We sell loudspeaker parts to people who build their own back-loaded horn cabinets. We need a full-range loudspeaker driver, one unit that covers bass to treble with no filter, sold loose as a premium product.

1. Volume: 5,000 a year. Sound and finish come before cost, but waste is not welcome.
2. It fits existing baffles from the front: a 102 mm round opening and four M4 screws on a 115 mm circle. The joint to the baffle must be airtight.
3. Room: at most 140 mm across in front, 8 mm proud of the baffle and 55 mm deep behind the baffle's face.
4. Mass: at most 1.4 kg.
5. Rated 8 ohm, with an impedance that nowhere falls below 6.4 ohm. It is driven at up to 5 W continuous (6.3 V RMS).
6. Sensitivity of at least 88 dB at 1 W and 1 m, and a free-air resonance of 80 Hz or lower.
7. The moving parts must travel 1.5 mm each way without striking anything.
8. Customers' cables end in size 205 push-on receptacles, for blades 5.2 mm wide and 0.8 mm thick. Polarity must be marked for good. Bare live metal stays at least 1 mm from any other metal.
9. Use: heated rooms and home workshops. Dust and steel filings must not reach the working clearances.
10. It travels by parcel: allow for a 30 g shock in any direction.

We are a small audio firm with benches for winding, gluing, soldering and testing. We can call on the usual suppliers: machining, plating, plastics moulding, foundries, paper and textile converters, sheet metal, forging, magnets, laser cutting, fasteners and painting.

The designer's answer:

**1. What the brief fixes**

- The 102 mm opening limits everything rigid behind the flange. The 115 mm screw circle limits the cone from outside.
- At 6.3 V and the coil's 7.2 ohm, the current is at most 6.3 / 7.2 = 0.88 A RMS, or 1.24 A peak.
- The motor weighs about 0.68 kg, so a 30 g shock puts 0.68 × 30 × 9.81 = 200 N on whatever carries it.
- I design for 2 mm of travel each way, to leave room beyond the 1.5 mm asked.

**2. A ferrite ring that lets the cables past**

A neodymium magnet would save mass and depth, but 1.4 kg and 55 mm leave room for ferrite, so the saving buys nothing here. The ring is 80 mm across, 40 mm in the bore and 15 mm thick, and weighs 271 g. A 100 mm ring would fill the opening and leave no way past for the customer's cables. It sits between a 4 mm steel top plate and a 6 mm steel back plate forged in one with the 20 mm pole.

The gap between pole and top plate has an area of π × 21.5 × 4 = 270 mm². At an estimated 1.1 T it carries 0.3 mWb. The pole's 314 mm² then works at 0.95 T, which leaves room for leakage. Across the 1.5 mm between the steel faces, 1.1 T takes 1310 A, or 88 kA/m from the ring's 15 mm. A common ferrite still gives about 0.26 T there. Over the ring's 3770 mm² that is 1.0 mWb, three times what the gap carries, and the rest is for leakage. The field is to be measured.

**3. A coil longer than the gap**

The winding is 6 mm long in a 4 mm gap. At 1.5 mm of travel it still fills 3.5 of the 4 mm. A 4 mm coil would fill only 2.5 mm, and the force would sag on every bass note. A short coil in a 7 mm plate would hold its force, but the same flux over 7 mm gives only 0.63 T.

- Two layers of 40 turns take 80 × π × 22.04 = 5.54 m of wire. With 0.13 mm copper that is 7.2 ohm. An even number of layers brings both ends out at the front.
- The 3.7 m directly in the gap gives 4.1 N/A. With the stray field at both ends I estimate 5.4 N/A, so the peak force is 1.24 × 5.4 = 6.7 N.
- The bobbin is 0.1 mm phenolic laminate, light and non-conducting. Clearance is 0.31 mm inside it and 0.33 mm outside the winding.
- A 0.38 mm copper cap over the pole acts as a shorted turn and lowers the coil's inductance, which helps the treble. It uses up part of the 1.5 mm between the steel faces, and I accept the loss of field.

**4. One paper cone, hung at two heights**

The cone is 70 mm across, of 0.25 mm felted pulp paper. With half of the cloth roll round it, the working radius is 40 mm, or 50 cm². A 22.4 mm paper dome sits straight on the bobbin, so treble need not pass through the cone's neck.

The surround's roll points backwards. A forward roll of the same 2.8 mm would stand 0.8 mm in front of the frame's land, where hands touch first. As built, the cone's rim only comes level with the land at 2 mm of travel.

A corrugated cloth spider holds the coil sideways, 19 mm behind the surround, so the two together resist rocking. Moving mass is an estimated 2.8 g. For 80 Hz, both springs together may reach 0.0028 × (2π × 80)² = 707 N/m, or 0.71 N/mm.

**5. A frame that is mostly window**

Four legs join a flat foot to the flange and leave the cone's back open. The frame is die-cast aluminium A380. Pressed steel would draw stray flux, and it is too thin for the counterbored screw pads and the threaded bosses.

- In a sideways shock, the two side legs take up to 100 N each over a clear length of 22 mm. At the foot, where they measure 11.5 × 2.2 mm, stress is 100 × 11 / 48.5 = 23 MPa, well below the alloy's yield of about 160 MPa.
- Screw counterbores reach a radius of 62.2 mm, so the flange is 128 mm across.
- Under each screw, a solid pad bears on the baffle. Pads and rim stand 0.7 mm behind the seat of the 1 mm foam gasket, which sets its squeeze at 30%.
- Four M3 countersunk screws fix the foot to the top plate. Their heads centre the frame and lie flush, leaving 5 mm free behind the spider. Their ends stand 1.5 mm out of the top plate's back, so they sit on a 36 mm circle, which keeps them 0.5 mm inside the magnet's bore, or 0.2 mm where the ring touches its hub.

**6. Getting current to a moving cone**

The fine winding ends run through slots in a card collar on the bobbin, then up the cone's back, where they are glued down. At 19.5 mm from the axis each meets a slack tinsel lead in a hole, under a dab of adhesive. Of these conductors, only the tinsel flexes.

Two gold-plated brass blades are riveted to a 2 mm phenolic board, with plus and minus cut through it. The blades point straight back, between the magnet and the edge of the opening. The receptacles go on from behind while the driver is still in the hand, and enter the opening with it. On blades that lean outward they would not pass, and a horn closed behind gives no other way to reach them.

A bare receptacle, taken as 6.5 × 3.2 mm, may sit either way round on its blade. It then stays 1.2 mm from the frame's foot and within a radius of 50.7 mm. Each blade has 7.4 mm free below the rivet heads.

**7. How each family is made at 5,000 a year**

- **Frame:** die-cast with a two-part die and no slides, so the foot is narrower than the opening above it and the walls have draft. Foot and land are turned, the M3 holes drilled, and the land cut bright after painting.
- **Top plate:** blanked, turned, drilled, tapped and zinc plated.
- **Yoke:** forged, then turned and plated. Pole and magnet face are cut in one chucking.
- **Pole cap:** one shallow draw from copper sheet.
- **Cone and dust cap:** pulp pressed to shape and lacquered, with no undercuts.
- **Spider and surround:** impregnated cloth, hot pressed, with flat lips for glue.
- **Bobbin and collar:** strips wrapped on a mandrel, with an open seam of 0.4 mm.
- **Blades:** stamped, tumbled and plated. The board is laser-cut, which needs no die.
- **Edge ring and gasket:** die-cut. The card ring is four segments, which nest on the sheet where a full ring would waste its middle.
- **Bought:** magnet, screws, tubular rivets, enamelled wire, tinsel and adhesives.

**8. Assembly, with the magnet dead until the end**

1. Screw the frame to the top plate with thread-locker.
2. Rivet the blades to the board and screw it to the frame, holding it outward.
3. Bond the copper cap to the pole and the unmagnetised ring round the yoke's hub.
4. Glue this motor to the top plate, with a gauge centring the pole in the gap.
5. Wind and bake the coil, wrap the collar, and slide the spider on from the rear.
6. Set the coil on a shim and glue the spider to its seat and to the collar, filling the collar's seam there.
7. Join surround and cone, lower them with the wire ends through the cone's holes, and glue neck and rim.
8. Pour the neck bead. Solder the tinsels and cover the joints.
9. Pull the shim and glue on the dust cap, the edge ring and the gasket.
10. Magnetise with a pulse, so that plus on the blade marked + drives the cone outward. Sweep a tone to hear any rubbing.

**9. Check against the brief**

- **Volume and cost:** the processes suit 5,000 a year. Not costed. The turned top plate and the forged and turned yoke are dear pieces.
- **Opening:** met by the 101 mm spigot. A receptacle on its blade reaches 50.7 mm on one side, or 51 mm with the play in its holes; with the spigot's 50.5 mm opposite, that needs 101.5 mm. Its size is assumed, so real receptacles must be measured before release.
- **Screws:** met, with holes of 4.8 to 5 mm on 115 mm.
- **Airtight joint:** to be tested.
- **Room:** met, at 128 mm across (of 140), 6.5 mm proud (of 8) and 47.5 mm deep (of 55).
- **Mass:** met, at 0.8 kg of 1.4 kg.
- **Impedance:** met, since it cannot fall below the wire's own 7.2 ohm. Only wire 6% too thick would bring that down to 6.4 ohm.
- **5 W continuous:** to be tested for coil temperature.
- **Sensitivity:** about 91 dB estimated from 5.4 N/A, 50 cm², 7.2 ohm and 2.8 g. A field a quarter weaker would still leave 88 dB. To be tested.
- **Bass to treble:** not shown; the response is to be measured in a horn.
- **Resonance:** to be tested. The stiffness of the pressed cloth is the least certain figure here.
- **Travel:** met, with 2 mm each way and 3 mm still free behind the spider. There is no hard stop, and slow notes at 6.3 V can go further: 6.7 N against 0.71 N/mm is 9.4 mm, before damping, the horn's air and the coil's loss of force outside the gap hold the cone back. This stays open. The travel must be worked out in the horn; too much calls for a spider that stiffens sooner, or a bass limit that the buyer accepts.
- **Terminals:** blade size and marking are met. Clearance is drawn as 1.2 mm from lug to spider seat and from receptacle to foot. Play in the screw and rivet holes can bring either just under 1 mm, so the board must be held outward while its screws are tightened. Clearance stays open until a jig or closer holes ensure that. Connection from the front is met, since the cables are on before the motor enters the opening. How the board takes the push and pull of the receptacles is to be tested.
- **Dust:** closed by dust cap and neck bead in front and by the spider behind, once glue fills the collar's seam at the spider's neck. To be tested.
- **Shock:** to be tested. Only the sideways bending of the legs is worked out; a shock along the axis also bends the foot outside its screws and pulls on the motor's glue, and both need a sum before release.

A further limit is baffle thickness. At 18 mm the rear wave already leaves through a ring only 8 mm wide, between the opening's edge and the frame's foot, so the opening's rear edge should be cut back between the screws, which need the wood around them.

design.py (build123d, millimetres) builds the pieces and their assembly, and ends with product, the parts list, where each made piece names the folder of its shop programs. Its other words: bodies: what moves as one, the first standing still; joins: how the copies of a body hold; joints: a tree, each at 0 in the pose drawn; holds_by: the pair that keeps a setting, or hand, or load; cables: drawn only; order: each copy with the way it comes from, and how far; show: about six seconds of the product at work; set: formed after fitting; slings: cloth or cord fast to two bodies; part_of: the larger machine; in_place: wound, tied or threaded where it sits; yearly: how many are made in a year; spec: the ratings, loads, sizes and flows of such a product.

FILE: design.py
from math import atan, degrees, radians, sin, tan

from build123d import *


GLUE = 0.02  # bond line in what is wound or wrapped
NECK_PLAY = 0.1  # bond line in the pressed necks of spider, cone and dust cap

# Motor: about 1.1 T in the gap, 5.4 N an ampere
MAGNET_D, MAGNET_T, MAGNET_CHAMFER = 80, 15, 0.3  # leaves room for the receptacles beside it
MAGNET_BORE = 40
PLATE_D, PLATE_T, PLATE_CHAMFER = 76, 4, 0.2
GROOVES, GROOVE_PITCH, GROOVE_R, GROOVE_DEPTH = 6, 0.6, 0.5, 0.06  # on the top plate's rim
GAP_D = 23  # top plate's bore
BACK_T, BACK_CHAMFER = 6, 1
HUB_D, HUB_H = 39.4, 1.5  # centres the magnet, whose bore is 39.6 at the least
POLE_D, POLE_H, POLE_ROOT, POLE_EDGE = 20, 26, 2, 1.2
COPPER, POLE_CAP_H, POLE_CAP_R, POLE_CAP_PLAY = 0.38, 8, 1, 0.06
SCREWS, SCREW_CIRCLE, SCREW_D, SCREW_L, SCREW_HOLE = 4, 36, 3, 8, 3.4  # M3; their ends stand inside the magnet's bore
COUNTERSINK_D = 2.24 * SCREW_D  # ISO 10642 heads centre the frame and lie flush under the spider

# Frame; heights from its foot
FLANGE_D, FLANGE_Z, RIM_H, RIM_LEAN = 128, 22.5, 2.6, 0.8
LAND_D, RECESS_D, LAND_Z, LAND_H = 102, 99.6, 29, 0.5  # raised land, turned bright after painting
MOUNTS, MOUNT_CIRCLE, MOUNT_HOLE = 4, 115, 5  # for M4 screws on PCD 115
COUNTERBORE_D, COUNTERBORE_Z = 9.4, 24.7
SPIGOT_D, SPIGOT_H, SPIGOT_LEAD = 101, 3, 1.2  # enters the 102 baffle opening
PAD_D, PAD_CIRCLE = 14, 122  # solid metal from each screw's head down to the baffle
LEDGE_D = 90.4  # inner edge of the surround's seat
FOOT_D, WALL, DRAFT, CAST_R = 86.4, 2.5, 3, 0.8
FOOT_BORE = 27
LEG_W, LEG_FOOT_D = 11.5, 90.6
WINDOW_R = 2
SEAT_D, SEAT_W, SEAT_Z, SEAT_ROOT = 63, 3, 7.5, 1.2  # spider's seat
RIB_W, RIB_H = 2, 4  # ties each leg to the spider's seat
BOSS_D, BOSS_Z, BOSS_THREAD = 7, 5, 3  # two for the terminal board

# Voice coil: 2 x 40 turns of 0.13 copper, 0.15 over the enamel, 5.6 m, 7.2 ohm
BOBBIN_BORE, BOBBIN_T, BOBBIN_TAIL, SEAM = 21.5, 0.1, 2, 0.4
VENTS, VENT_D = 6, 3  # in the bobbin, for the air under the dust cap
WIRE, LAYERS, TURNS = 0.15, 2, 40
COLLAR_T, COLLAR_H, COLLAR_SLOT = 0.3, 8.2, 1  # flush with the winding, so that the spider passes over both

# Leads: each end of the winding is glued up the cone's back, and meets its tinsel in a hole under a white dab
LEAD_AT, LEAD_ANGLE = 19.5, 32
DAB_D, DAB_H = 4.8, 1.5
LEAD_HOLE, END_BEND, END_PROUD = 1.2, 0.3, 1.2  # the ends are trimmed to this after soldering
TINSEL_D, BOW_AT, BOW_ANGLE, BOW_H = 0.6, 28, 40, 7  # slack for more than twice the stroke

# Diaphragm and suspension
STROKE = 2
PAPER, CLOTH = 0.25, 0.25
CONE_D, CONE_DEPTH, RIM_ANGLE = 70, 15.4, 25
NECK_H, FOLD_R = 1.3, 0.7  # cone's glued neck
ROLL_D, ROLL_DEPTH = 88.6, 2.8  # inverted roll
RING_D, RING_BORE, RING_T = 99, 93, 2  # card ring on the surround's lip
SEGMENTS, SEGMENT_START, SEGMENT_GAP = 4, 5, 0.1  # count, degrees, degrees
DOME_H, SKIRT_H, DOME_SUNK = 9, 0.8, 2.3
BEAD_D = 26.4  # adhesive round the dome's foot
WAVES, WAVE_W, WAVE_H, WAVE_R, SPIDER_NECK = 8, 1.9, 1.8, 1.2, 2  # spider's flanks and neck
GASKET_D, GASKET_BORE, GASKET_T, NOTCH_D = 125, 103, 1, 14.6  # notched round the pads
GASKET_SEAT_D, GASKET_SEAT = 125.6, 0.7  # pads and rim meet the baffle at 30% squeeze

# Terminals
TERMINAL_ANGLE, TAB_PITCH = 225, 19
TAB_W, TAB_T = 5.2, 0.8  # size 205 push-on blade; its receptacle passes the baffle opening with the driver
BLADE_L, BLADE_ANGLE, TIP_CHAMFER = 9, 90, 0.8  # 7.4 free below the rivets; the tip's lead-in is tumbled, not coined
EAR_W, EAR_L, RIVET_PITCH = 6.2, 6.6, 4  # round the tab's two rivets
SLOT_W, SLOT_L, SLOT_FROM_TIP = 1.7, 3, 4.1
TAB_OUT, TAB_IN, TAB_BEND = 4.3, 7.7, 0.7  # flat, from midway between the rivets; keeps the receptacles off the foot and inside the opening
LUG_H, LUG_HOLE, LUG_HOLE_AT = 4, 1, 2.2  # solder lug
BOARD_AT, BOARD_L, BOARD_W, BOARD_T = 41, 45, 16.6, 2
BOARD_CORNER, BOARD_HOLLOW = 8, 32.4  # cut corners, and the radius that clears the spider
BOSS_IN, BOSS_PITCH = 7.4, 36
BOARD_HOLE, RIVET_HOLE = 3.4, 2.1
SIGN_L, SIGN_W, SIGN_PITCH = 4.5, 1.5, 7.5  # plus and minus, cut through the board beside their tabs
RIVET_D, RIVET_WALL, RIVET_HEAD_D, RIVET_ROLL_D = 2, 0.3, 3, 2.8  # DIN 7340, rolled over on the tab
BOARD_SCREW_L, PAN_D, PAN_H = 6, 5.6, 2.4  # ISO 7045

# Places that follow from the sizes
PLATE_Z = BACK_T + MAGNET_T
FRAME_Z = PLATE_Z + PLATE_T
LEDGE_Z = LAND_Z - RING_T - CLOTH
CONE_Z = FRAME_Z + LAND_Z - RING_T
SPIDER_Z = FRAME_Z + SEAT_Z
CAP_Z = CONE_Z - DOME_SUNK - DOME_H
BOARD_Z = FRAME_Z + BOSS_Z + BOARD_T
WINDING_H = TURNS * WIRE
WINDING_Z = PLATE_Z + (PLATE_T - WINDING_H) / 2
BOBBIN_Z = WINDING_Z - BOBBIN_TAIL
BOBBIN_H = CAP_Z - BOBBIN_Z
COLLAR_Z = CAP_Z - SKIRT_H - COLLAR_H
VENT_H = COLLAR_Z - BOBBIN_Z - 0.7 * VENT_D
GASKET_Z = FLANGE_Z + GASKET_SEAT
END_Z = (SPIDER_Z + SPIDER_NECK + CONE_Z - CONE_DEPTH - NECK_H) / 2
COLLAR_SLOT_H = END_Z - COLLAR_Z + COLLAR_SLOT / 2
LAP = ROLL_DEPTH / sin(radians(RIM_ANGLE))  # the surround's inner lip is trimmed level with its roll
COIL_R = BOBBIN_BORE / 2 + BOBBIN_T + GLUE
COLLAR_R = COIL_R + COLLAR_T
NECK_R = COLLAR_R + NECK_PLAY
CAP_R = BOBBIN_BORE / 2 + BOBBIN_T + NECK_PLAY
LUG_EYE = (-TAB_IN - TAB_BEND - TAB_T / 2, 0, TAB_T + TAB_BEND + LUG_HOLE_AT)
TERMINAL = Rot(0, 0, TERMINAL_ANGLE)
LEADS = [Rot(0, 0, side * LEAD_ANGLE) for side in (-1, 1)]
PADS = PolarLocations(PAD_CIRCLE / 2, MOUNTS).locations
BOARD_SCREWS = [(-BOSS_IN, side * BOSS_PITCH / 2) for side in (-1, 1)]
RIVETS = [(end * RIVET_PITCH / 2, side * TAB_PITCH / 2) for side in (-1, 1) for end in (-1, 1)]
BOSSES = [TERMINAL * Pos(BOARD_AT + x, y) for x, y in BOARD_SCREWS]
UP = (Align.CENTER, Align.CENTER, Align.MIN)
DOWN = (Align.CENTER, Align.CENTER, Align.MAX)


def lean(height):
    return height * tan(radians(DRAFT))


def corners(builder, *points):
    return [builder.vertices().sort_by_distance((*point, 0))[0] for point in points]


def rooted(width, height, draft, radius):
    """Section of a cast rib: drafted flanks that run into the wall with a radius."""
    root = width / 2 + height * tan(radians(draft))
    with BuildSketch() as section:
        Trapezoid(2 * root, height, 90 - draft, align=(Align.CENTER, Align.MIN))
        Rectangle(2 * root + 3 * radius, WALL / 2, align=(Align.CENTER, Align.MAX))
        fillet(corners(section, (root, 0), (-root, 0)), radius)
    return section.sketch


def frame_casting(stock=0):
    """The frame as it leaves the die, with stock on its foot and its land."""
    flange, land, recess, ledge, spigot, foot, seat = (d / 2 for d in (FLANGE_D, LAND_D, RECESS_D, LEDGE_D, SPIGOT_D, FOOT_D, SEAT_D))
    under, low, rise = LEDGE_Z - WALL, FLANGE_Z - SPIGOT_H, lean(SEAT_Z - WALL)
    shoulder = (spigot - SPIGOT_LEAD, low)
    with BuildPart() as legs:
        with BuildSketch(Plane.XZ) as section:
            Polygon((foot - WALL, -stock), (LEG_FOOT_D / 2 - lean(stock), -stock), (LEG_FOOT_D / 2 + lean(WALL), WALL), shoulder,
                    (spigot - SPIGOT_LEAD, under), (ledge, under), (foot, WALL), (foot - WALL, WALL), align=None)
            fillet(corners(section, (foot, WALL)), CAST_R)
        revolve()
        with BuildSketch(Plane.XZ):
            add(Pos(0, under) * Rot(0, 0, 180) * rooted(LEG_W - lean(stock), under + stock, DRAFT / 2, WINDOW_R))
        bar = extrude(amount=flange, both=True, mode=Mode.PRIVATE)
        add(bar + bar.rotate(Axis.Z, 90), mode=Mode.INTERSECT)
    with BuildPart() as rib:
        with BuildSketch(Plane.YZ.offset(seat - WALL / 2)):
            add(Pos(0, WALL) * rooted(RIB_W, RIB_H, DRAFT + 1, CAST_R))
        extrude(amount=foot - seat + WALL)
    with BuildPart() as counterbore:
        with BuildSketch(Plane.XZ) as section:
            hole, floor, depth = MOUNT_HOLE / 2, COUNTERBORE_D / 2, LAND_Z - COUNTERBORE_Z
            Polygon((0, FLANGE_Z), (hole - lean(COUNTERBORE_Z - FLANGE_Z), FLANGE_Z), (hole, COUNTERBORE_Z), (floor, COUNTERBORE_Z),
                    (floor + lean(depth), LAND_Z), (0, LAND_Z), align=None)
            fillet(corners(section, (hole, COUNTERBORE_Z), (floor, COUNTERBORE_Z)), CAST_R / 2)
        revolve()
    with BuildPart() as frame:
        with BuildSketch(Plane.XZ) as section:
            rim, heel = (flange - RIM_LEAN, FLANGE_Z + RIM_H), (spigot, GASKET_Z)
            nook = (spigot - WALL - lean(under - low), under)
            Polygon((flange, FLANGE_Z), rim, (land + LAND_H / 2, LAND_Z - LAND_H), (land - stock / 2, LAND_Z + stock),
                    (recess + lean(LAND_Z + stock - LEDGE_Z), LAND_Z + stock), (recess, LEDGE_Z), (ledge + lean(WALL), LEDGE_Z), (ledge, under),
                    nook, (spigot - WALL, low), shoulder, (spigot - lean(SPIGOT_H - SPIGOT_LEAD), low + SPIGOT_LEAD), heel,
                    (GASKET_SEAT_D / 2, GASKET_Z), (GASKET_SEAT_D / 2 + lean(GASKET_SEAT), FLANGE_Z), align=None)
            roots = (seat + rise, WALL), (seat - SEAT_W - rise, WALL)
            Polygon((FOOT_BORE / 2 - lean(stock), -stock), (foot - lean(WALL + stock), -stock), (foot, WALL), roots[0], (seat, SEAT_Z),
                    (seat - SEAT_W, SEAT_Z), roots[1], (FOOT_BORE / 2 + lean(WALL), WALL), align=None)
            fillet(corners(section, *roots), SEAT_ROOT)
            fillet(corners(section, nook, heel), CAST_R)
            fillet(corners(section, rim), CAST_R / 2)
        revolve()
        with BuildSketch(Plane.XY.offset(FLANGE_Z)):
            with Locations(*PADS):
                Circle(PAD_D / 2)
            Circle(flange - RIM_LEAN, mode=Mode.INTERSECT)
        extrude(amount=GASKET_SEAT)
        add(legs.part)
        with PolarLocations(0, MOUNTS):
            add(rib.part)
        with BuildSketch(Plane.XY.offset(WALL)):
            with Locations(*BOSSES):
                Circle(BOSS_D / 2)
        extrude(amount=BOSS_Z - WALL, taper=DRAFT)
        fillet(frame.edges(Select.LAST).group_by(Axis.Z)[0], CAST_R)
        with PolarLocations(MOUNT_CIRCLE / 2, MOUNTS):
            add(counterbore.part, mode=Mode.SUBTRACT)
    return frame.part


def make_frame():
    casting = frame_casting()
    with BuildPart() as frame:
        add(casting)
        with Locations((0, 0, WALL)), PolarLocations(SCREW_CIRCLE / 2, SCREWS):
            CounterSinkHole(SCREW_HOLE / 2, COUNTERSINK_D / 2, counter_sink_angle=90)
        with Locations(*BOSSES):
            Hole(BOSS_THREAD / 2)
    return frame.part


def make_top_plate():
    with BuildPart() as plate:
        Cylinder(PLATE_D / 2, PLATE_T, align=UP)
        chamfer(plate.edges().filter_by(GeomType.CIRCLE), PLATE_CHAMFER)
        Hole(GAP_D / 2)
        chamfer(plate.edges(Select.LAST).sort_by(Axis.Z)[0], PLATE_CHAMFER)
        with BuildSketch(Plane.XZ):
            with Locations((PLATE_D / 2 + GROOVE_R - GROOVE_DEPTH, PLATE_T / 2)), GridLocations(0, GROOVE_PITCH, 1, GROOVES):
                Circle(GROOVE_R)
        revolve(mode=Mode.SUBTRACT)
        with PolarLocations(SCREW_CIRCLE / 2, SCREWS):
            Hole(SCREW_D / 2)
    return plate.part


def make_magnet():
    with BuildPart() as magnet:
        Cylinder(MAGNET_D / 2, MAGNET_T, align=UP)
        Hole(MAGNET_BORE / 2)
        chamfer(magnet.edges().filter_by(GeomType.CIRCLE), MAGNET_CHAMFER)
    return magnet.part


def make_yoke():
    plate, hub, pole, step = PLATE_D / 2, HUB_D / 2, POLE_D / 2, BACK_T + HUB_H
    with BuildPart() as yoke:
        with BuildSketch(Plane.XZ) as section:
            Polygon((0, 0), (plate, 0), (plate, BACK_T), (hub, BACK_T), (hub, step), (pole, step), (pole, POLE_H), (0, POLE_H), align=None)
            chamfer(corners(section, (plate, 0)), BACK_CHAMFER)
            chamfer(corners(section, (plate, BACK_T), (hub, step)), PLATE_CHAMFER)
            fillet(corners(section, (pole, step)), POLE_ROOT)
            fillet(corners(section, (pole, POLE_H)), POLE_EDGE)
        revolve()
    return yoke.part


def make_pole_cap():
    bore = POLE_D / 2 + POLE_CAP_PLAY
    with BuildPart() as cap:
        with BuildSketch(Plane.XZ) as section:
            Polygon((0, 0), (bore, 0), (bore, -POLE_CAP_H), (bore + COPPER, -POLE_CAP_H), (bore + COPPER, COPPER), (0, COPPER), align=None)
            fillet(corners(section, (bore, 0)), POLE_CAP_R)
            fillet(corners(section, (bore + COPPER, COPPER)), POLE_CAP_R + COPPER)
        revolve()
    return cap.part


def wrap(radius, thickness, height):
    """A strip rolled into a tube, with its seam toward -x."""
    with BuildPart() as tube:
        with BuildSketch():
            Circle(radius + thickness)
            Circle(radius, mode=Mode.SUBTRACT)
            with Locations((-radius, 0)):
                Rectangle(radius, SEAM, mode=Mode.SUBTRACT)
        extrude(amount=height)
    return tube.part


def make_bobbin():
    tube = wrap(BOBBIN_BORE / 2, BOBBIN_T, BOBBIN_H)
    with BuildPart() as bobbin:
        add(tube)
        with Locations((0, 0, VENT_H)), PolarLocations(BOBBIN_BORE / 2, VENTS, 180 / VENTS):
            Cylinder(VENT_D / 2, VENT_D, rotation=(0, 90, 0), mode=Mode.SUBTRACT)
    return bobbin.part


def make_collar():
    tube = wrap(COIL_R, COLLAR_T, COLLAR_H)
    with BuildPart() as collar:
        add(tube)
        with Locations(*LEADS), Locations((COIL_R, 0)):  # the wire ends are bedded in these slots
            Box(COLLAR_SLOT, COLLAR_SLOT, COLLAR_SLOT_H, align=UP, mode=Mode.SUBTRACT)
    return collar.part


def end_path():
    """The corners of one wire end, from the winding up: out between the necks, along the cone's back and through its hole."""
    slot, neck, gap = COIL_R + WIRE / 2, NECK_R + PAPER + WIRE, END_Z - WINDING_Z
    faces = [Pos(0, 0, CONE_Z - WINDING_Z) * on_cone(radius) for radius in (neck, LEAD_AT)]
    back = [(at.position.X, at.position.Z - (PAPER + GLUE + WIRE / 2) / at.z_axis.direction.Z) for at in faces]
    return [(slot, WINDING_H), (slot, gap), (neck, gap), *back, (LEAD_AT, faces[1].position.Z + END_PROUD)]


def wire_end():
    path = end_path()
    with BuildPart() as end:
        with BuildLine(Plane.XZ):
            FilletPolyline(*path, radius=END_BEND)
        with BuildSketch(Plane((path[0][0], 0, WINDING_H))):
            Circle(WIRE / 2)
        sweep()
    return end.part


def make_winding():
    end = wire_end()
    with BuildPart() as winding:
        Cylinder(COIL_R + LAYERS * WIRE, WINDING_H, align=UP)
        Hole(COIL_R)
        with Locations(*LEADS):
            add(end)
    return winding.part


def skin(line, thickness, behind=True):
    """Pressed paper or cloth, which lies behind its line or in front of it."""
    outward = (line @ 0).X < (line @ 1).X
    section = line.offset_2d(thickness, side=Side.RIGHT if outward == behind else Side.LEFT).edges()
    with BuildPart() as piece:
        with BuildSketch(Plane.XZ):
            make_face([Edge.make_three_point_arc(e @ 0, e @ 0.5, e @ 1) if e.geom_type == GeomType.CIRCLE else e for e in section])
        revolve()
    return piece.part


def cone_line():
    with BuildLine() as line:
        lap = PolarLine((CONE_D / 2, 0), LAP, 180 + RIM_ANGLE)
        flare = TangentArc(lap @ 1, (NECK_R, -CONE_DEPTH), tangent=lap % 1)
        PolarLine(flare @ 1, NECK_H, -90)
        fillet(corners(line, (NECK_R, -CONE_DEPTH)), FOLD_R)
    return line.wire()


def on_cone(radius):
    """A place on the cone's front, with its z square to the paper."""
    flare = cone_line().edges().sort_by(SortBy.LENGTH)[-1]
    at = flare.find_intersection_points(Axis((radius, 0, 0), (0, 1, 0)))[0]
    slope = flare.tangent_at(flare.param_at_point(at))
    return Pos(at.X, 0, at.Y) * Rot(0, -degrees(atan(slope.Y / slope.X)), 0)


def surround_line():
    crest, lip = (CONE_D / 2 + PAPER / sin(radians(RIM_ANGLE)), 0), (ROLL_D / 2, 0)
    with BuildLine() as line:
        PolarLine(crest, LAP, 180 + RIM_ANGLE)
        SagittaArc(crest, lip, -ROLL_DEPTH)
        Line(lip, (RING_D / 2, 0))
        fillet(corners(line, crest, lip), FOLD_R)
    return line.wire()


def spider_line():
    start = SEAT_D / 2 - SEAT_W - WAVES * WAVE_W
    with BuildLine() as line:
        waves = [(start + k * WAVE_W, k % 2 * WAVE_H) for k in range(WAVES + 1)]
        FilletPolyline((NECK_R, 0), *waves, (SEAT_D / 2, 0), radius=WAVE_R)
        PolarLine((NECK_R, 0), SPIDER_NECK, 90)
        fillet(corners(line, (NECK_R, 0)), FOLD_R)
    return line.wire()


def make_cone():
    paper = skin(cone_line(), PAPER)
    with BuildPart() as cone:
        add(paper)
        with Locations(*LEADS), Locations((LEAD_AT, 0)):
            Hole(LEAD_HOLE / 2)
    return cone.part


def make_surround():
    return skin(surround_line(), CLOTH)


def make_spider():
    return skin(spider_line(), CLOTH, behind=False)


def dome(radius, height, skirt):
    with BuildPart() as solid:
        with BuildSketch(Plane.XZ):
            with BuildLine():
                TangentArc((0, height), (radius, 0), tangent=(1, 0))
                Polyline((radius, 0), (radius, -skirt), (0, -skirt), (0, height))
            make_face()
        revolve()
    return solid.part


def make_dust_cap():
    outside, inside = dome(CAP_R + PAPER, DOME_H, SKIRT_H), dome(CAP_R, DOME_H - PAPER, SKIRT_H)
    with BuildPart() as cap:
        add(outside)
        add(inside, mode=Mode.SUBTRACT)
    return cap.part


def make_neck_bead():
    cone, foot, shore = make_cone(), CAP_Z - SKIRT_H - CONE_Z, (BEAD_D / 2, on_cone(BEAD_D / 2).position.Z)
    with BuildPart() as bead:
        with BuildSketch(Plane.XZ):
            with BuildLine():
                RadiusArc((COLLAR_R, foot), shore, -BEAD_D / 8)
                Polyline(shore, (BEAD_D / 2, -CONE_DEPTH), (COLLAR_R, -CONE_DEPTH), (COLLAR_R, foot))
            make_face()
        revolve()
        add(cone, mode=Mode.SUBTRACT)
    return bead.solids().sort_by(Axis.Z)[-1]


def make_lead_dab():
    """Buries the solder joint on the cone's front, and holds the tinsel where it leaves the back."""
    cone, end, place = make_cone(), wire_end(), on_cone(LEAD_AT)
    with BuildPart() as drop:
        with BuildSketch(Plane.XZ):
            with BuildLine():
                TangentArc((0, DAB_H), (DAB_D / 2, 0), tangent=(1, 0))
                TangentArc((0, -DAB_H), (DAB_D / 2, 0), tangent=(1, 0))
                Line((0, DAB_H), (0, -DAB_H))
            make_face()
        revolve()
    with BuildPart() as dab:
        add(place * drop.part)
        add([LEADS[0] * cone, Pos(0, 0, WINDING_Z - CONE_Z) * end], mode=Mode.SUBTRACT)
    return dab.part


def make_edge_segment():
    with BuildPart() as segment:
        with BuildSketch(Plane.XZ):
            with Locations((RING_BORE / 2, 0)):
                Rectangle((RING_D - RING_BORE) / 2, RING_T, align=Align.MIN)
        revolve(revolution_arc=360 / SEGMENTS - SEGMENT_GAP)
    return segment.part


def make_gasket():
    with BuildPart() as gasket:
        Cylinder(GASKET_D / 2, GASKET_T, align=UP)
        Hole(GASKET_BORE / 2)
        with Locations(*PADS):
            Hole(NOTCH_D / 2)
    return gasket.part

def make_terminal_board():
    with BuildPart() as board:
        with BuildSketch() as outline:
            with Locations((TAB_OUT, 0)):
                Rectangle(BOARD_W, BOARD_L, align=(Align.MAX, Align.CENTER))
            chamfer(outline.vertices().group_by(Axis.X)[-1], BOARD_CORNER)
            with Locations((-BOARD_AT, 0)):
                Circle(BOARD_HOLLOW, mode=Mode.SUBTRACT)
            with GridLocations(0, SIGN_PITCH, 1, 2):
                Rectangle(SIGN_L, SIGN_W, mode=Mode.SUBTRACT)
            with Locations((0, SIGN_PITCH / 2)):
                Rectangle(SIGN_W, SIGN_L, mode=Mode.SUBTRACT)
        extrude(amount=BOARD_T)
        with Locations(*BOARD_SCREWS):
            Hole(BOARD_HOLE / 2)
        with Locations(*RIVETS):
            Hole(RIVET_HOLE / 2)
    return board.part

def make_tab():
    with BuildLine() as line:
        flat = Line((-TAB_IN, 0), (TAB_OUT, 0))
        knee = JernArc(flat @ 1, (1, 0), TAB_BEND, -BLADE_ANGLE)
        blade = PolarLine(knee @ 1, BLADE_L, -BLADE_ANGLE)
        heel = JernArc(flat @ 0, (-1, 0), TAB_BEND + TAB_T, -90)
        PolarLine(heel @ 1, LUG_H, 90)
    tip = Pos((blade @ 1).X, 0, (blade @ 1).Y) * Rot(0, BLADE_ANGLE, 0)
    with BuildPart() as tab:
        with BuildSketch(Plane.XZ):
            make_face(line.wire().offset_2d(TAB_T, side=Side.LEFT).edges())
        extrude(amount=TAB_W / 2, both=True)
        ends = tab.faces().sort_by(Axis.Z)
        chamfer([edge for end in (ends[0], ends[-1]) for edge in end.edges().sort_by(SortBy.LENGTH)[:2]], TIP_CHAMFER)
        Box(EAR_L, EAR_W, TAB_T, align=UP)
        with GridLocations(RIVET_PITCH, 0, 2, 1):
            Hole(RIVET_HOLE / 2)
        with BuildSketch(tip * Pos(-SLOT_FROM_TIP, 0)):
            SlotOverall(SLOT_L, SLOT_W)
        with BuildSketch(Pos(LUG_EYE) * Rot(0, 90, 0)):
            Circle(LUG_HOLE / 2)
        extrude(amount=TAB_T, both=True, mode=Mode.SUBTRACT)
    return tab.part


def make_rivet():
    grip = BOARD_T + TAB_T
    with BuildPart() as rivet:
        Cylinder(RIVET_HEAD_D / 2, RIVET_WALL, align=DOWN)
        Cylinder(RIVET_D / 2, grip, align=UP)
        with Locations((0, 0, grip)):
            Cylinder(RIVET_ROLL_D / 2, RIVET_WALL, align=UP)
        Hole(RIVET_D / 2 - RIVET_WALL)
        fillet(rivet.edges(Select.LAST).filter_by(GeomType.CIRCLE), RIVET_WALL)
    return rivet.part


def make_frame_screw():
    with BuildPart() as screw:
        Cone(SCREW_D / 2, COUNTERSINK_D / 2, (COUNTERSINK_D - SCREW_D) / 2, align=DOWN)
        Cylinder(SCREW_D / 2, SCREW_L, align=DOWN)
        with BuildSketch():
            RegularPolygon(SCREW_D / 3, 6, major_radius=False)
        extrude(amount=-SCREW_D / 3, mode=Mode.SUBTRACT)
    return screw.part


def make_board_screw():
    with BuildPart() as screw:
        Cylinder(PAN_D / 2, PAN_H, align=UP)
        fillet(screw.edges().sort_by(Axis.Z)[-1], PAN_H / 2)
        Cylinder(BOSS_THREAD / 2, BOARD_SCREW_L, align=DOWN)
        with Locations((0, 0, PAN_H)), PolarLocations(0, 2, 0, 180):
            Box(BOSS_THREAD, BOSS_THREAD / 4, PAN_H / 2, align=DOWN, mode=Mode.SUBTRACT)
    return screw.part


def tinsel(side):
    """A slack lead: from one tab's lug it bows aside, and goes up through the cone beside one end of the winding."""
    lug = TERMINAL * Pos(BOARD_AT, side * TAB_PITCH / 2, BOARD_Z) * Pos(LUG_EYE)
    bow = TERMINAL * Rot(0, 0, side * BOW_ANGLE) * Pos(BOW_AT, 0, SPIDER_Z + BOW_H) * Rot(0, 0, -side * BOW_ANGLE)
    hole = TERMINAL * Rot(0, 0, side * LEAD_ANGLE) * Pos(LEAD_AT, 0, CONE_Z + on_cone(LEAD_AT).position.Z) * Rot(0, 90, 0)
    route = ("frame", lug), ("cone", bow), ("cone", hole * Pos(DAB_H, 0)), ("cone", hole * Pos(TINSEL_D - END_PROUD, 0))
    return {"d": TINSEL_D, "finish": "tinned copper", "through": [[body, list(at.position), list(-at.x_axis.direction)] for body, at in route]}


if __name__ == "__main__":
    tab, rivet, segment, dab = make_tab(), make_rivet(), make_edge_segment(), make_lead_dab()
    frame_screw, board_screw = make_frame_screw(), make_board_screw()
    board = TERMINAL * Pos(BOARD_AT, 0, BOARD_Z)
    tabs = [board * place for place in GridLocations(0, TAB_PITCH, 1, 2)]
    assembly = Compound(children=[
        Pos(0, 0, FRAME_Z) * make_frame(),  # Frame-1
        Pos(0, 0, PLATE_Z) * make_top_plate(),  # Top plate-1
        *[Pos(0, 0, FRAME_Z + WALL) * place * frame_screw for place in PolarLocations(SCREW_CIRCLE / 2, SCREWS)],  # Frame screw
        Pos(0, 0, BACK_T) * make_magnet(),  # Magnet-1
        Pos(0, 0, 0) * make_yoke(),  # Yoke-1
        Pos(0, 0, POLE_H) * make_pole_cap(),  # Pole cap-1
        board * Pos(0, 0, -BOARD_T) * make_terminal_board(),  # Terminal board-1
        *[board * Pos(x, y) * board_screw for x, y in BOARD_SCREWS],  # Board screw
        *[place * tab for place in tabs],  # Terminal tab
        *[board * Pos(x, y, -BOARD_T) * rivet for x, y in RIVETS],  # Rivet
        TERMINAL * Rot(0, 0, 90) * Pos(0, 0, BOBBIN_Z) * make_bobbin(),  # Bobbin-1
        TERMINAL * Pos(0, 0, WINDING_Z) * make_winding(),  # Winding-1
        TERMINAL * Pos(0, 0, COLLAR_Z) * make_collar(),  # Collar-1
        Pos(0, 0, SPIDER_Z) * make_spider(),  # Spider-1
        TERMINAL * Pos(0, 0, CONE_Z) * make_cone(),  # Cone-1
        Pos(0, 0, CONE_Z) * make_surround(),  # Surround-1
        Pos(0, 0, CONE_Z) * make_neck_bead(),  # Neck bead-1
        *[TERMINAL * Pos(0, 0, CONE_Z) * place * dab for place in LEADS],  # Lead dab
        Pos(0, 0, CAP_Z) * make_dust_cap(),  # Dust cap-1
        *[Pos(0, 0, CONE_Z) * place * segment for place in PolarLocations(0, SEGMENTS, SEGMENT_START)],  # Edge segment
        Pos(0, 0, FRAME_Z + GASKET_Z - GASKET_T) * make_gasket(),  # Gasket-1
    ])

FRONT, REAR = [0, 0, 1], [0, 0, -1]
segments = [f"Edge segment-{k + 1}" for k in range(SEGMENTS)]
rivets, dabs = [f"Rivet-{k + 1}" for k in range(len(RIVETS))], ["Lead dab-1", "Lead dab-2"]
frame_screws, board_screws = [f"Frame screw-{k + 1}" for k in range(SCREWS)], ["Board screw-1", "Board screw-2"]
product = {
    "name": "10 cm full-range loudspeaker driver",
    "yearly": 5000,
    "pieces": {
        "Frame": {"folder": "frame", "material": "aluminium A380", "finish": "#504d46 paint"},  # the turned land is bare metal
        "Top plate": {"folder": "top_plate", "material": "mild steel S235", "finish": "zinc steel"},
        "Yoke": {"folder": "yoke", "material": "cold-heading steel C10C", "finish": "zinc steel"},
        "Pole cap": {"folder": "pole_cap", "material": "copper", "finish": "copper"},
        "Terminal board": {"folder": "terminal_board", "material": "phenolic laminate", "finish": "#2e2f2c plastic"},
        "Terminal tab": {"folder": "tab", "material": "brass C260", "finish": "gold"},
        "Bobbin": {"folder": "bobbin", "material": "phenolic laminate", "finish": "#8a5a28 plastic"},  # glass cloth in phenolic resin
        "Winding": {"folder": "winding", "material": "copper", "finish": "copper"},  # enamelled, self-bonding wire
        "Collar": {"folder": "collar", "material": "card", "finish": "#c8a470 paper"},
        "Spider": {"folder": "spider", "material": "fabric", "finish": "#b87830 fabric"},  # made springy with phenolic resin
        "Cone": {"folder": "cone", "material": "felt", "finish": "#e4dcb8 paper"},  # stiff two-layer pulp paper
        "Surround": {"folder": "surround", "material": "fabric", "finish": "#242522 fabric"},  # impregnated and coated airtight
        "Dust cap": {"folder": "dust_cap", "material": "felt", "finish": "#e4dcb8 paper"},  # stiff two-layer pulp paper
        "Edge segment": {"folder": "edge_segment", "material": "card", "finish": "#2e2f2c paper"},
        "Gasket": {"folder": "gasket", "material": "foam", "finish": "black foam"},  # closed-cell, self-adhesive
        "Magnet": {"bought": "ferrite ring 80 x 40 x 15, diameters within 1%, unmagnetised", "material": "hard ferrite", "finish": "#3d403e matt ferrite", "grams": 271},
        "Neck bead": {"bought": "black rubber adhesive", "material": "resin", "finish": "black plastic", "grams": 0.3},
        "Lead dab": {"bought": "white vinyl resin adhesive", "material": "resin", "finish": "white plastic", "grams": 0.03},
        "Frame screw": {"bought": "ISO10642 M3x8"},
        "Board screw": {"bought": "ISO7045 M3x6"},
        "Rivet": {"bought": "tubular rivet 2 x 0.3 x 4, DIN 7340, steel, grips 2.8", "material": "zinc steel", "finish": "zinc steel", "grams": 0.063, "set": True},
    },
    "bodies": {"frame": ["Frame-1"], "cone": ["Bobbin-1", "Winding-1", "Collar-1", "Cone-1", "Neck bead-1", "Dust cap-1", *dabs]},
    "joins": [[f"{a}-1", f"{b}-1", "glue"] for a, b in (
        ("Magnet", "Top plate"), ("Magnet", "Yoke"), ("Pole cap", "Yoke"), ("Winding", "Bobbin"), ("Collar", "Bobbin"),
        ("Cone", "Collar"), ("Dust cap", "Bobbin"), ("Neck bead", "Cone"), ("Neck bead", "Collar"),
        ("Spider", "Frame"), ("Spider", "Collar"), ("Surround", "Frame"), ("Surround", "Cone"), ("Gasket", "Frame"))]
        + [[name, "Surround-1", "glue"] for name in segments] + [[name, "Cone-1", "glue"] for name in dabs]
        + [[name, f"Terminal tab-{k // 2 + 1}", "stake"] for k, name in enumerate(rivets)]
        + [[name, "Top plate-1", "glue"] for name in frame_screws] + [[name, "Frame-1", "glue"] for name in board_screws],  # thread-locker
    "joints": [{"name": "excursion", "type": "slide", "on": "frame", "moves": "cone", "at": [0, 0, SPIDER_Z], "axis": FRONT,
                "range": [-STROKE, STROKE], "holds_by": "load"}],  # the coil's force moves it; there is no sliding guide or hard stop
    "slings": [["Spider-1", "frame", "cone"], ["Surround-1", "frame", "cone"]],  # both are springs that centre and return the cone
    "cables": [tinsel(-1), tinsel(1)],  # soldered to the lugs, and to the wire ends on the cone's front
    "order": [
        {"put": ["Top plate-1"]},
        {"put": ["Frame-1"], "from": FRONT, "travel": 20},
        {"put": frame_screws, "from": FRONT, "travel": 40},
        {"group": "terminals", "steps": [
            {"put": ["Terminal board-1"]},
            {"put": ["Terminal tab-1", "Terminal tab-2"], "from": FRONT, "travel": 15},
            {"put": rivets, "from": REAR, "travel": 15}]},
        {"put": ["@terminals"], "path": [[0, 0, 3], [-25, -25, 0]]},
        {"put": board_screws, "from": FRONT, "travel": 35},
        {"group": "motor", "steps": [
            {"put": ["Yoke-1"]},
            {"put": ["Pole cap-1"], "from": FRONT, "travel": 15},
            {"put": ["Magnet-1"], "from": FRONT, "travel": 30}]},
        {"put": ["@motor"], "from": REAR, "travel": 20},  # the ferrite is still dead; a gauge in the gap centres the pole while the glue sets
        {"group": "voice coil", "steps": [
            {"put": ["Bobbin-1"]},
            {"put": ["Winding-1"], "in_place": "wound"},  # under tension, with a mandrel in the bobbin; then baked
            {"put": ["Collar-1"], "from": FRONT, "travel": 20},  # wrapped round it
            {"put": ["Spider-1"], "from": REAR, "travel": 25}]},  # over the winding; it stops short of the wire ends
        {"put": ["@voice coil"], "from": FRONT, "travel": 40},  # a shim sets its height and centre until spider and cone are glued
        {"group": "diaphragm", "steps": [{"put": ["Surround-1"]}, {"put": ["Cone-1"], "from": FRONT, "travel": 25}]},
        {"put": ["@diaphragm"], "from": FRONT, "travel": 30},  # the wire ends come up through the cone's holes
        {"put": ["Neck bead-1"], "in_place": "poured"},
        *[{"put": [name], "in_place": "poured"} for name in dabs],  # once the tinsel is threaded, soldered from the front and trimmed
        {"put": ["Dust cap-1"], "from": FRONT, "travel": 25},
        {"put": segments[::2], "from": FRONT, "travel": 15},
        {"put": segments[1::2], "from": FRONT, "travel": 15},
        {"put": ["Gasket-1"], "from": REAR, "travel": 55},
    ],  # last, a pulse magnetises the closed driver, so that plus on the tab marked + drives the cone outward
    "show": [{"move": {"excursion": way * STROKE}, "seconds": seconds} for way in (1, -1) for seconds in (0.8, 0.5)]
            + [{"move": {"excursion": way * STROKE}, "seconds": 0.2} for way in [1, -1] * 8 + [0]],
    "part_of": "loudspeaker cabinet",
    "spec": {"size": [FLANGE_D, FLANGE_D, FRAME_Z + LAND_Z], "grams": 820, "mates": [["Frame-1", "PCD 115"]], "volts": 6.3, "watts": 5},
}
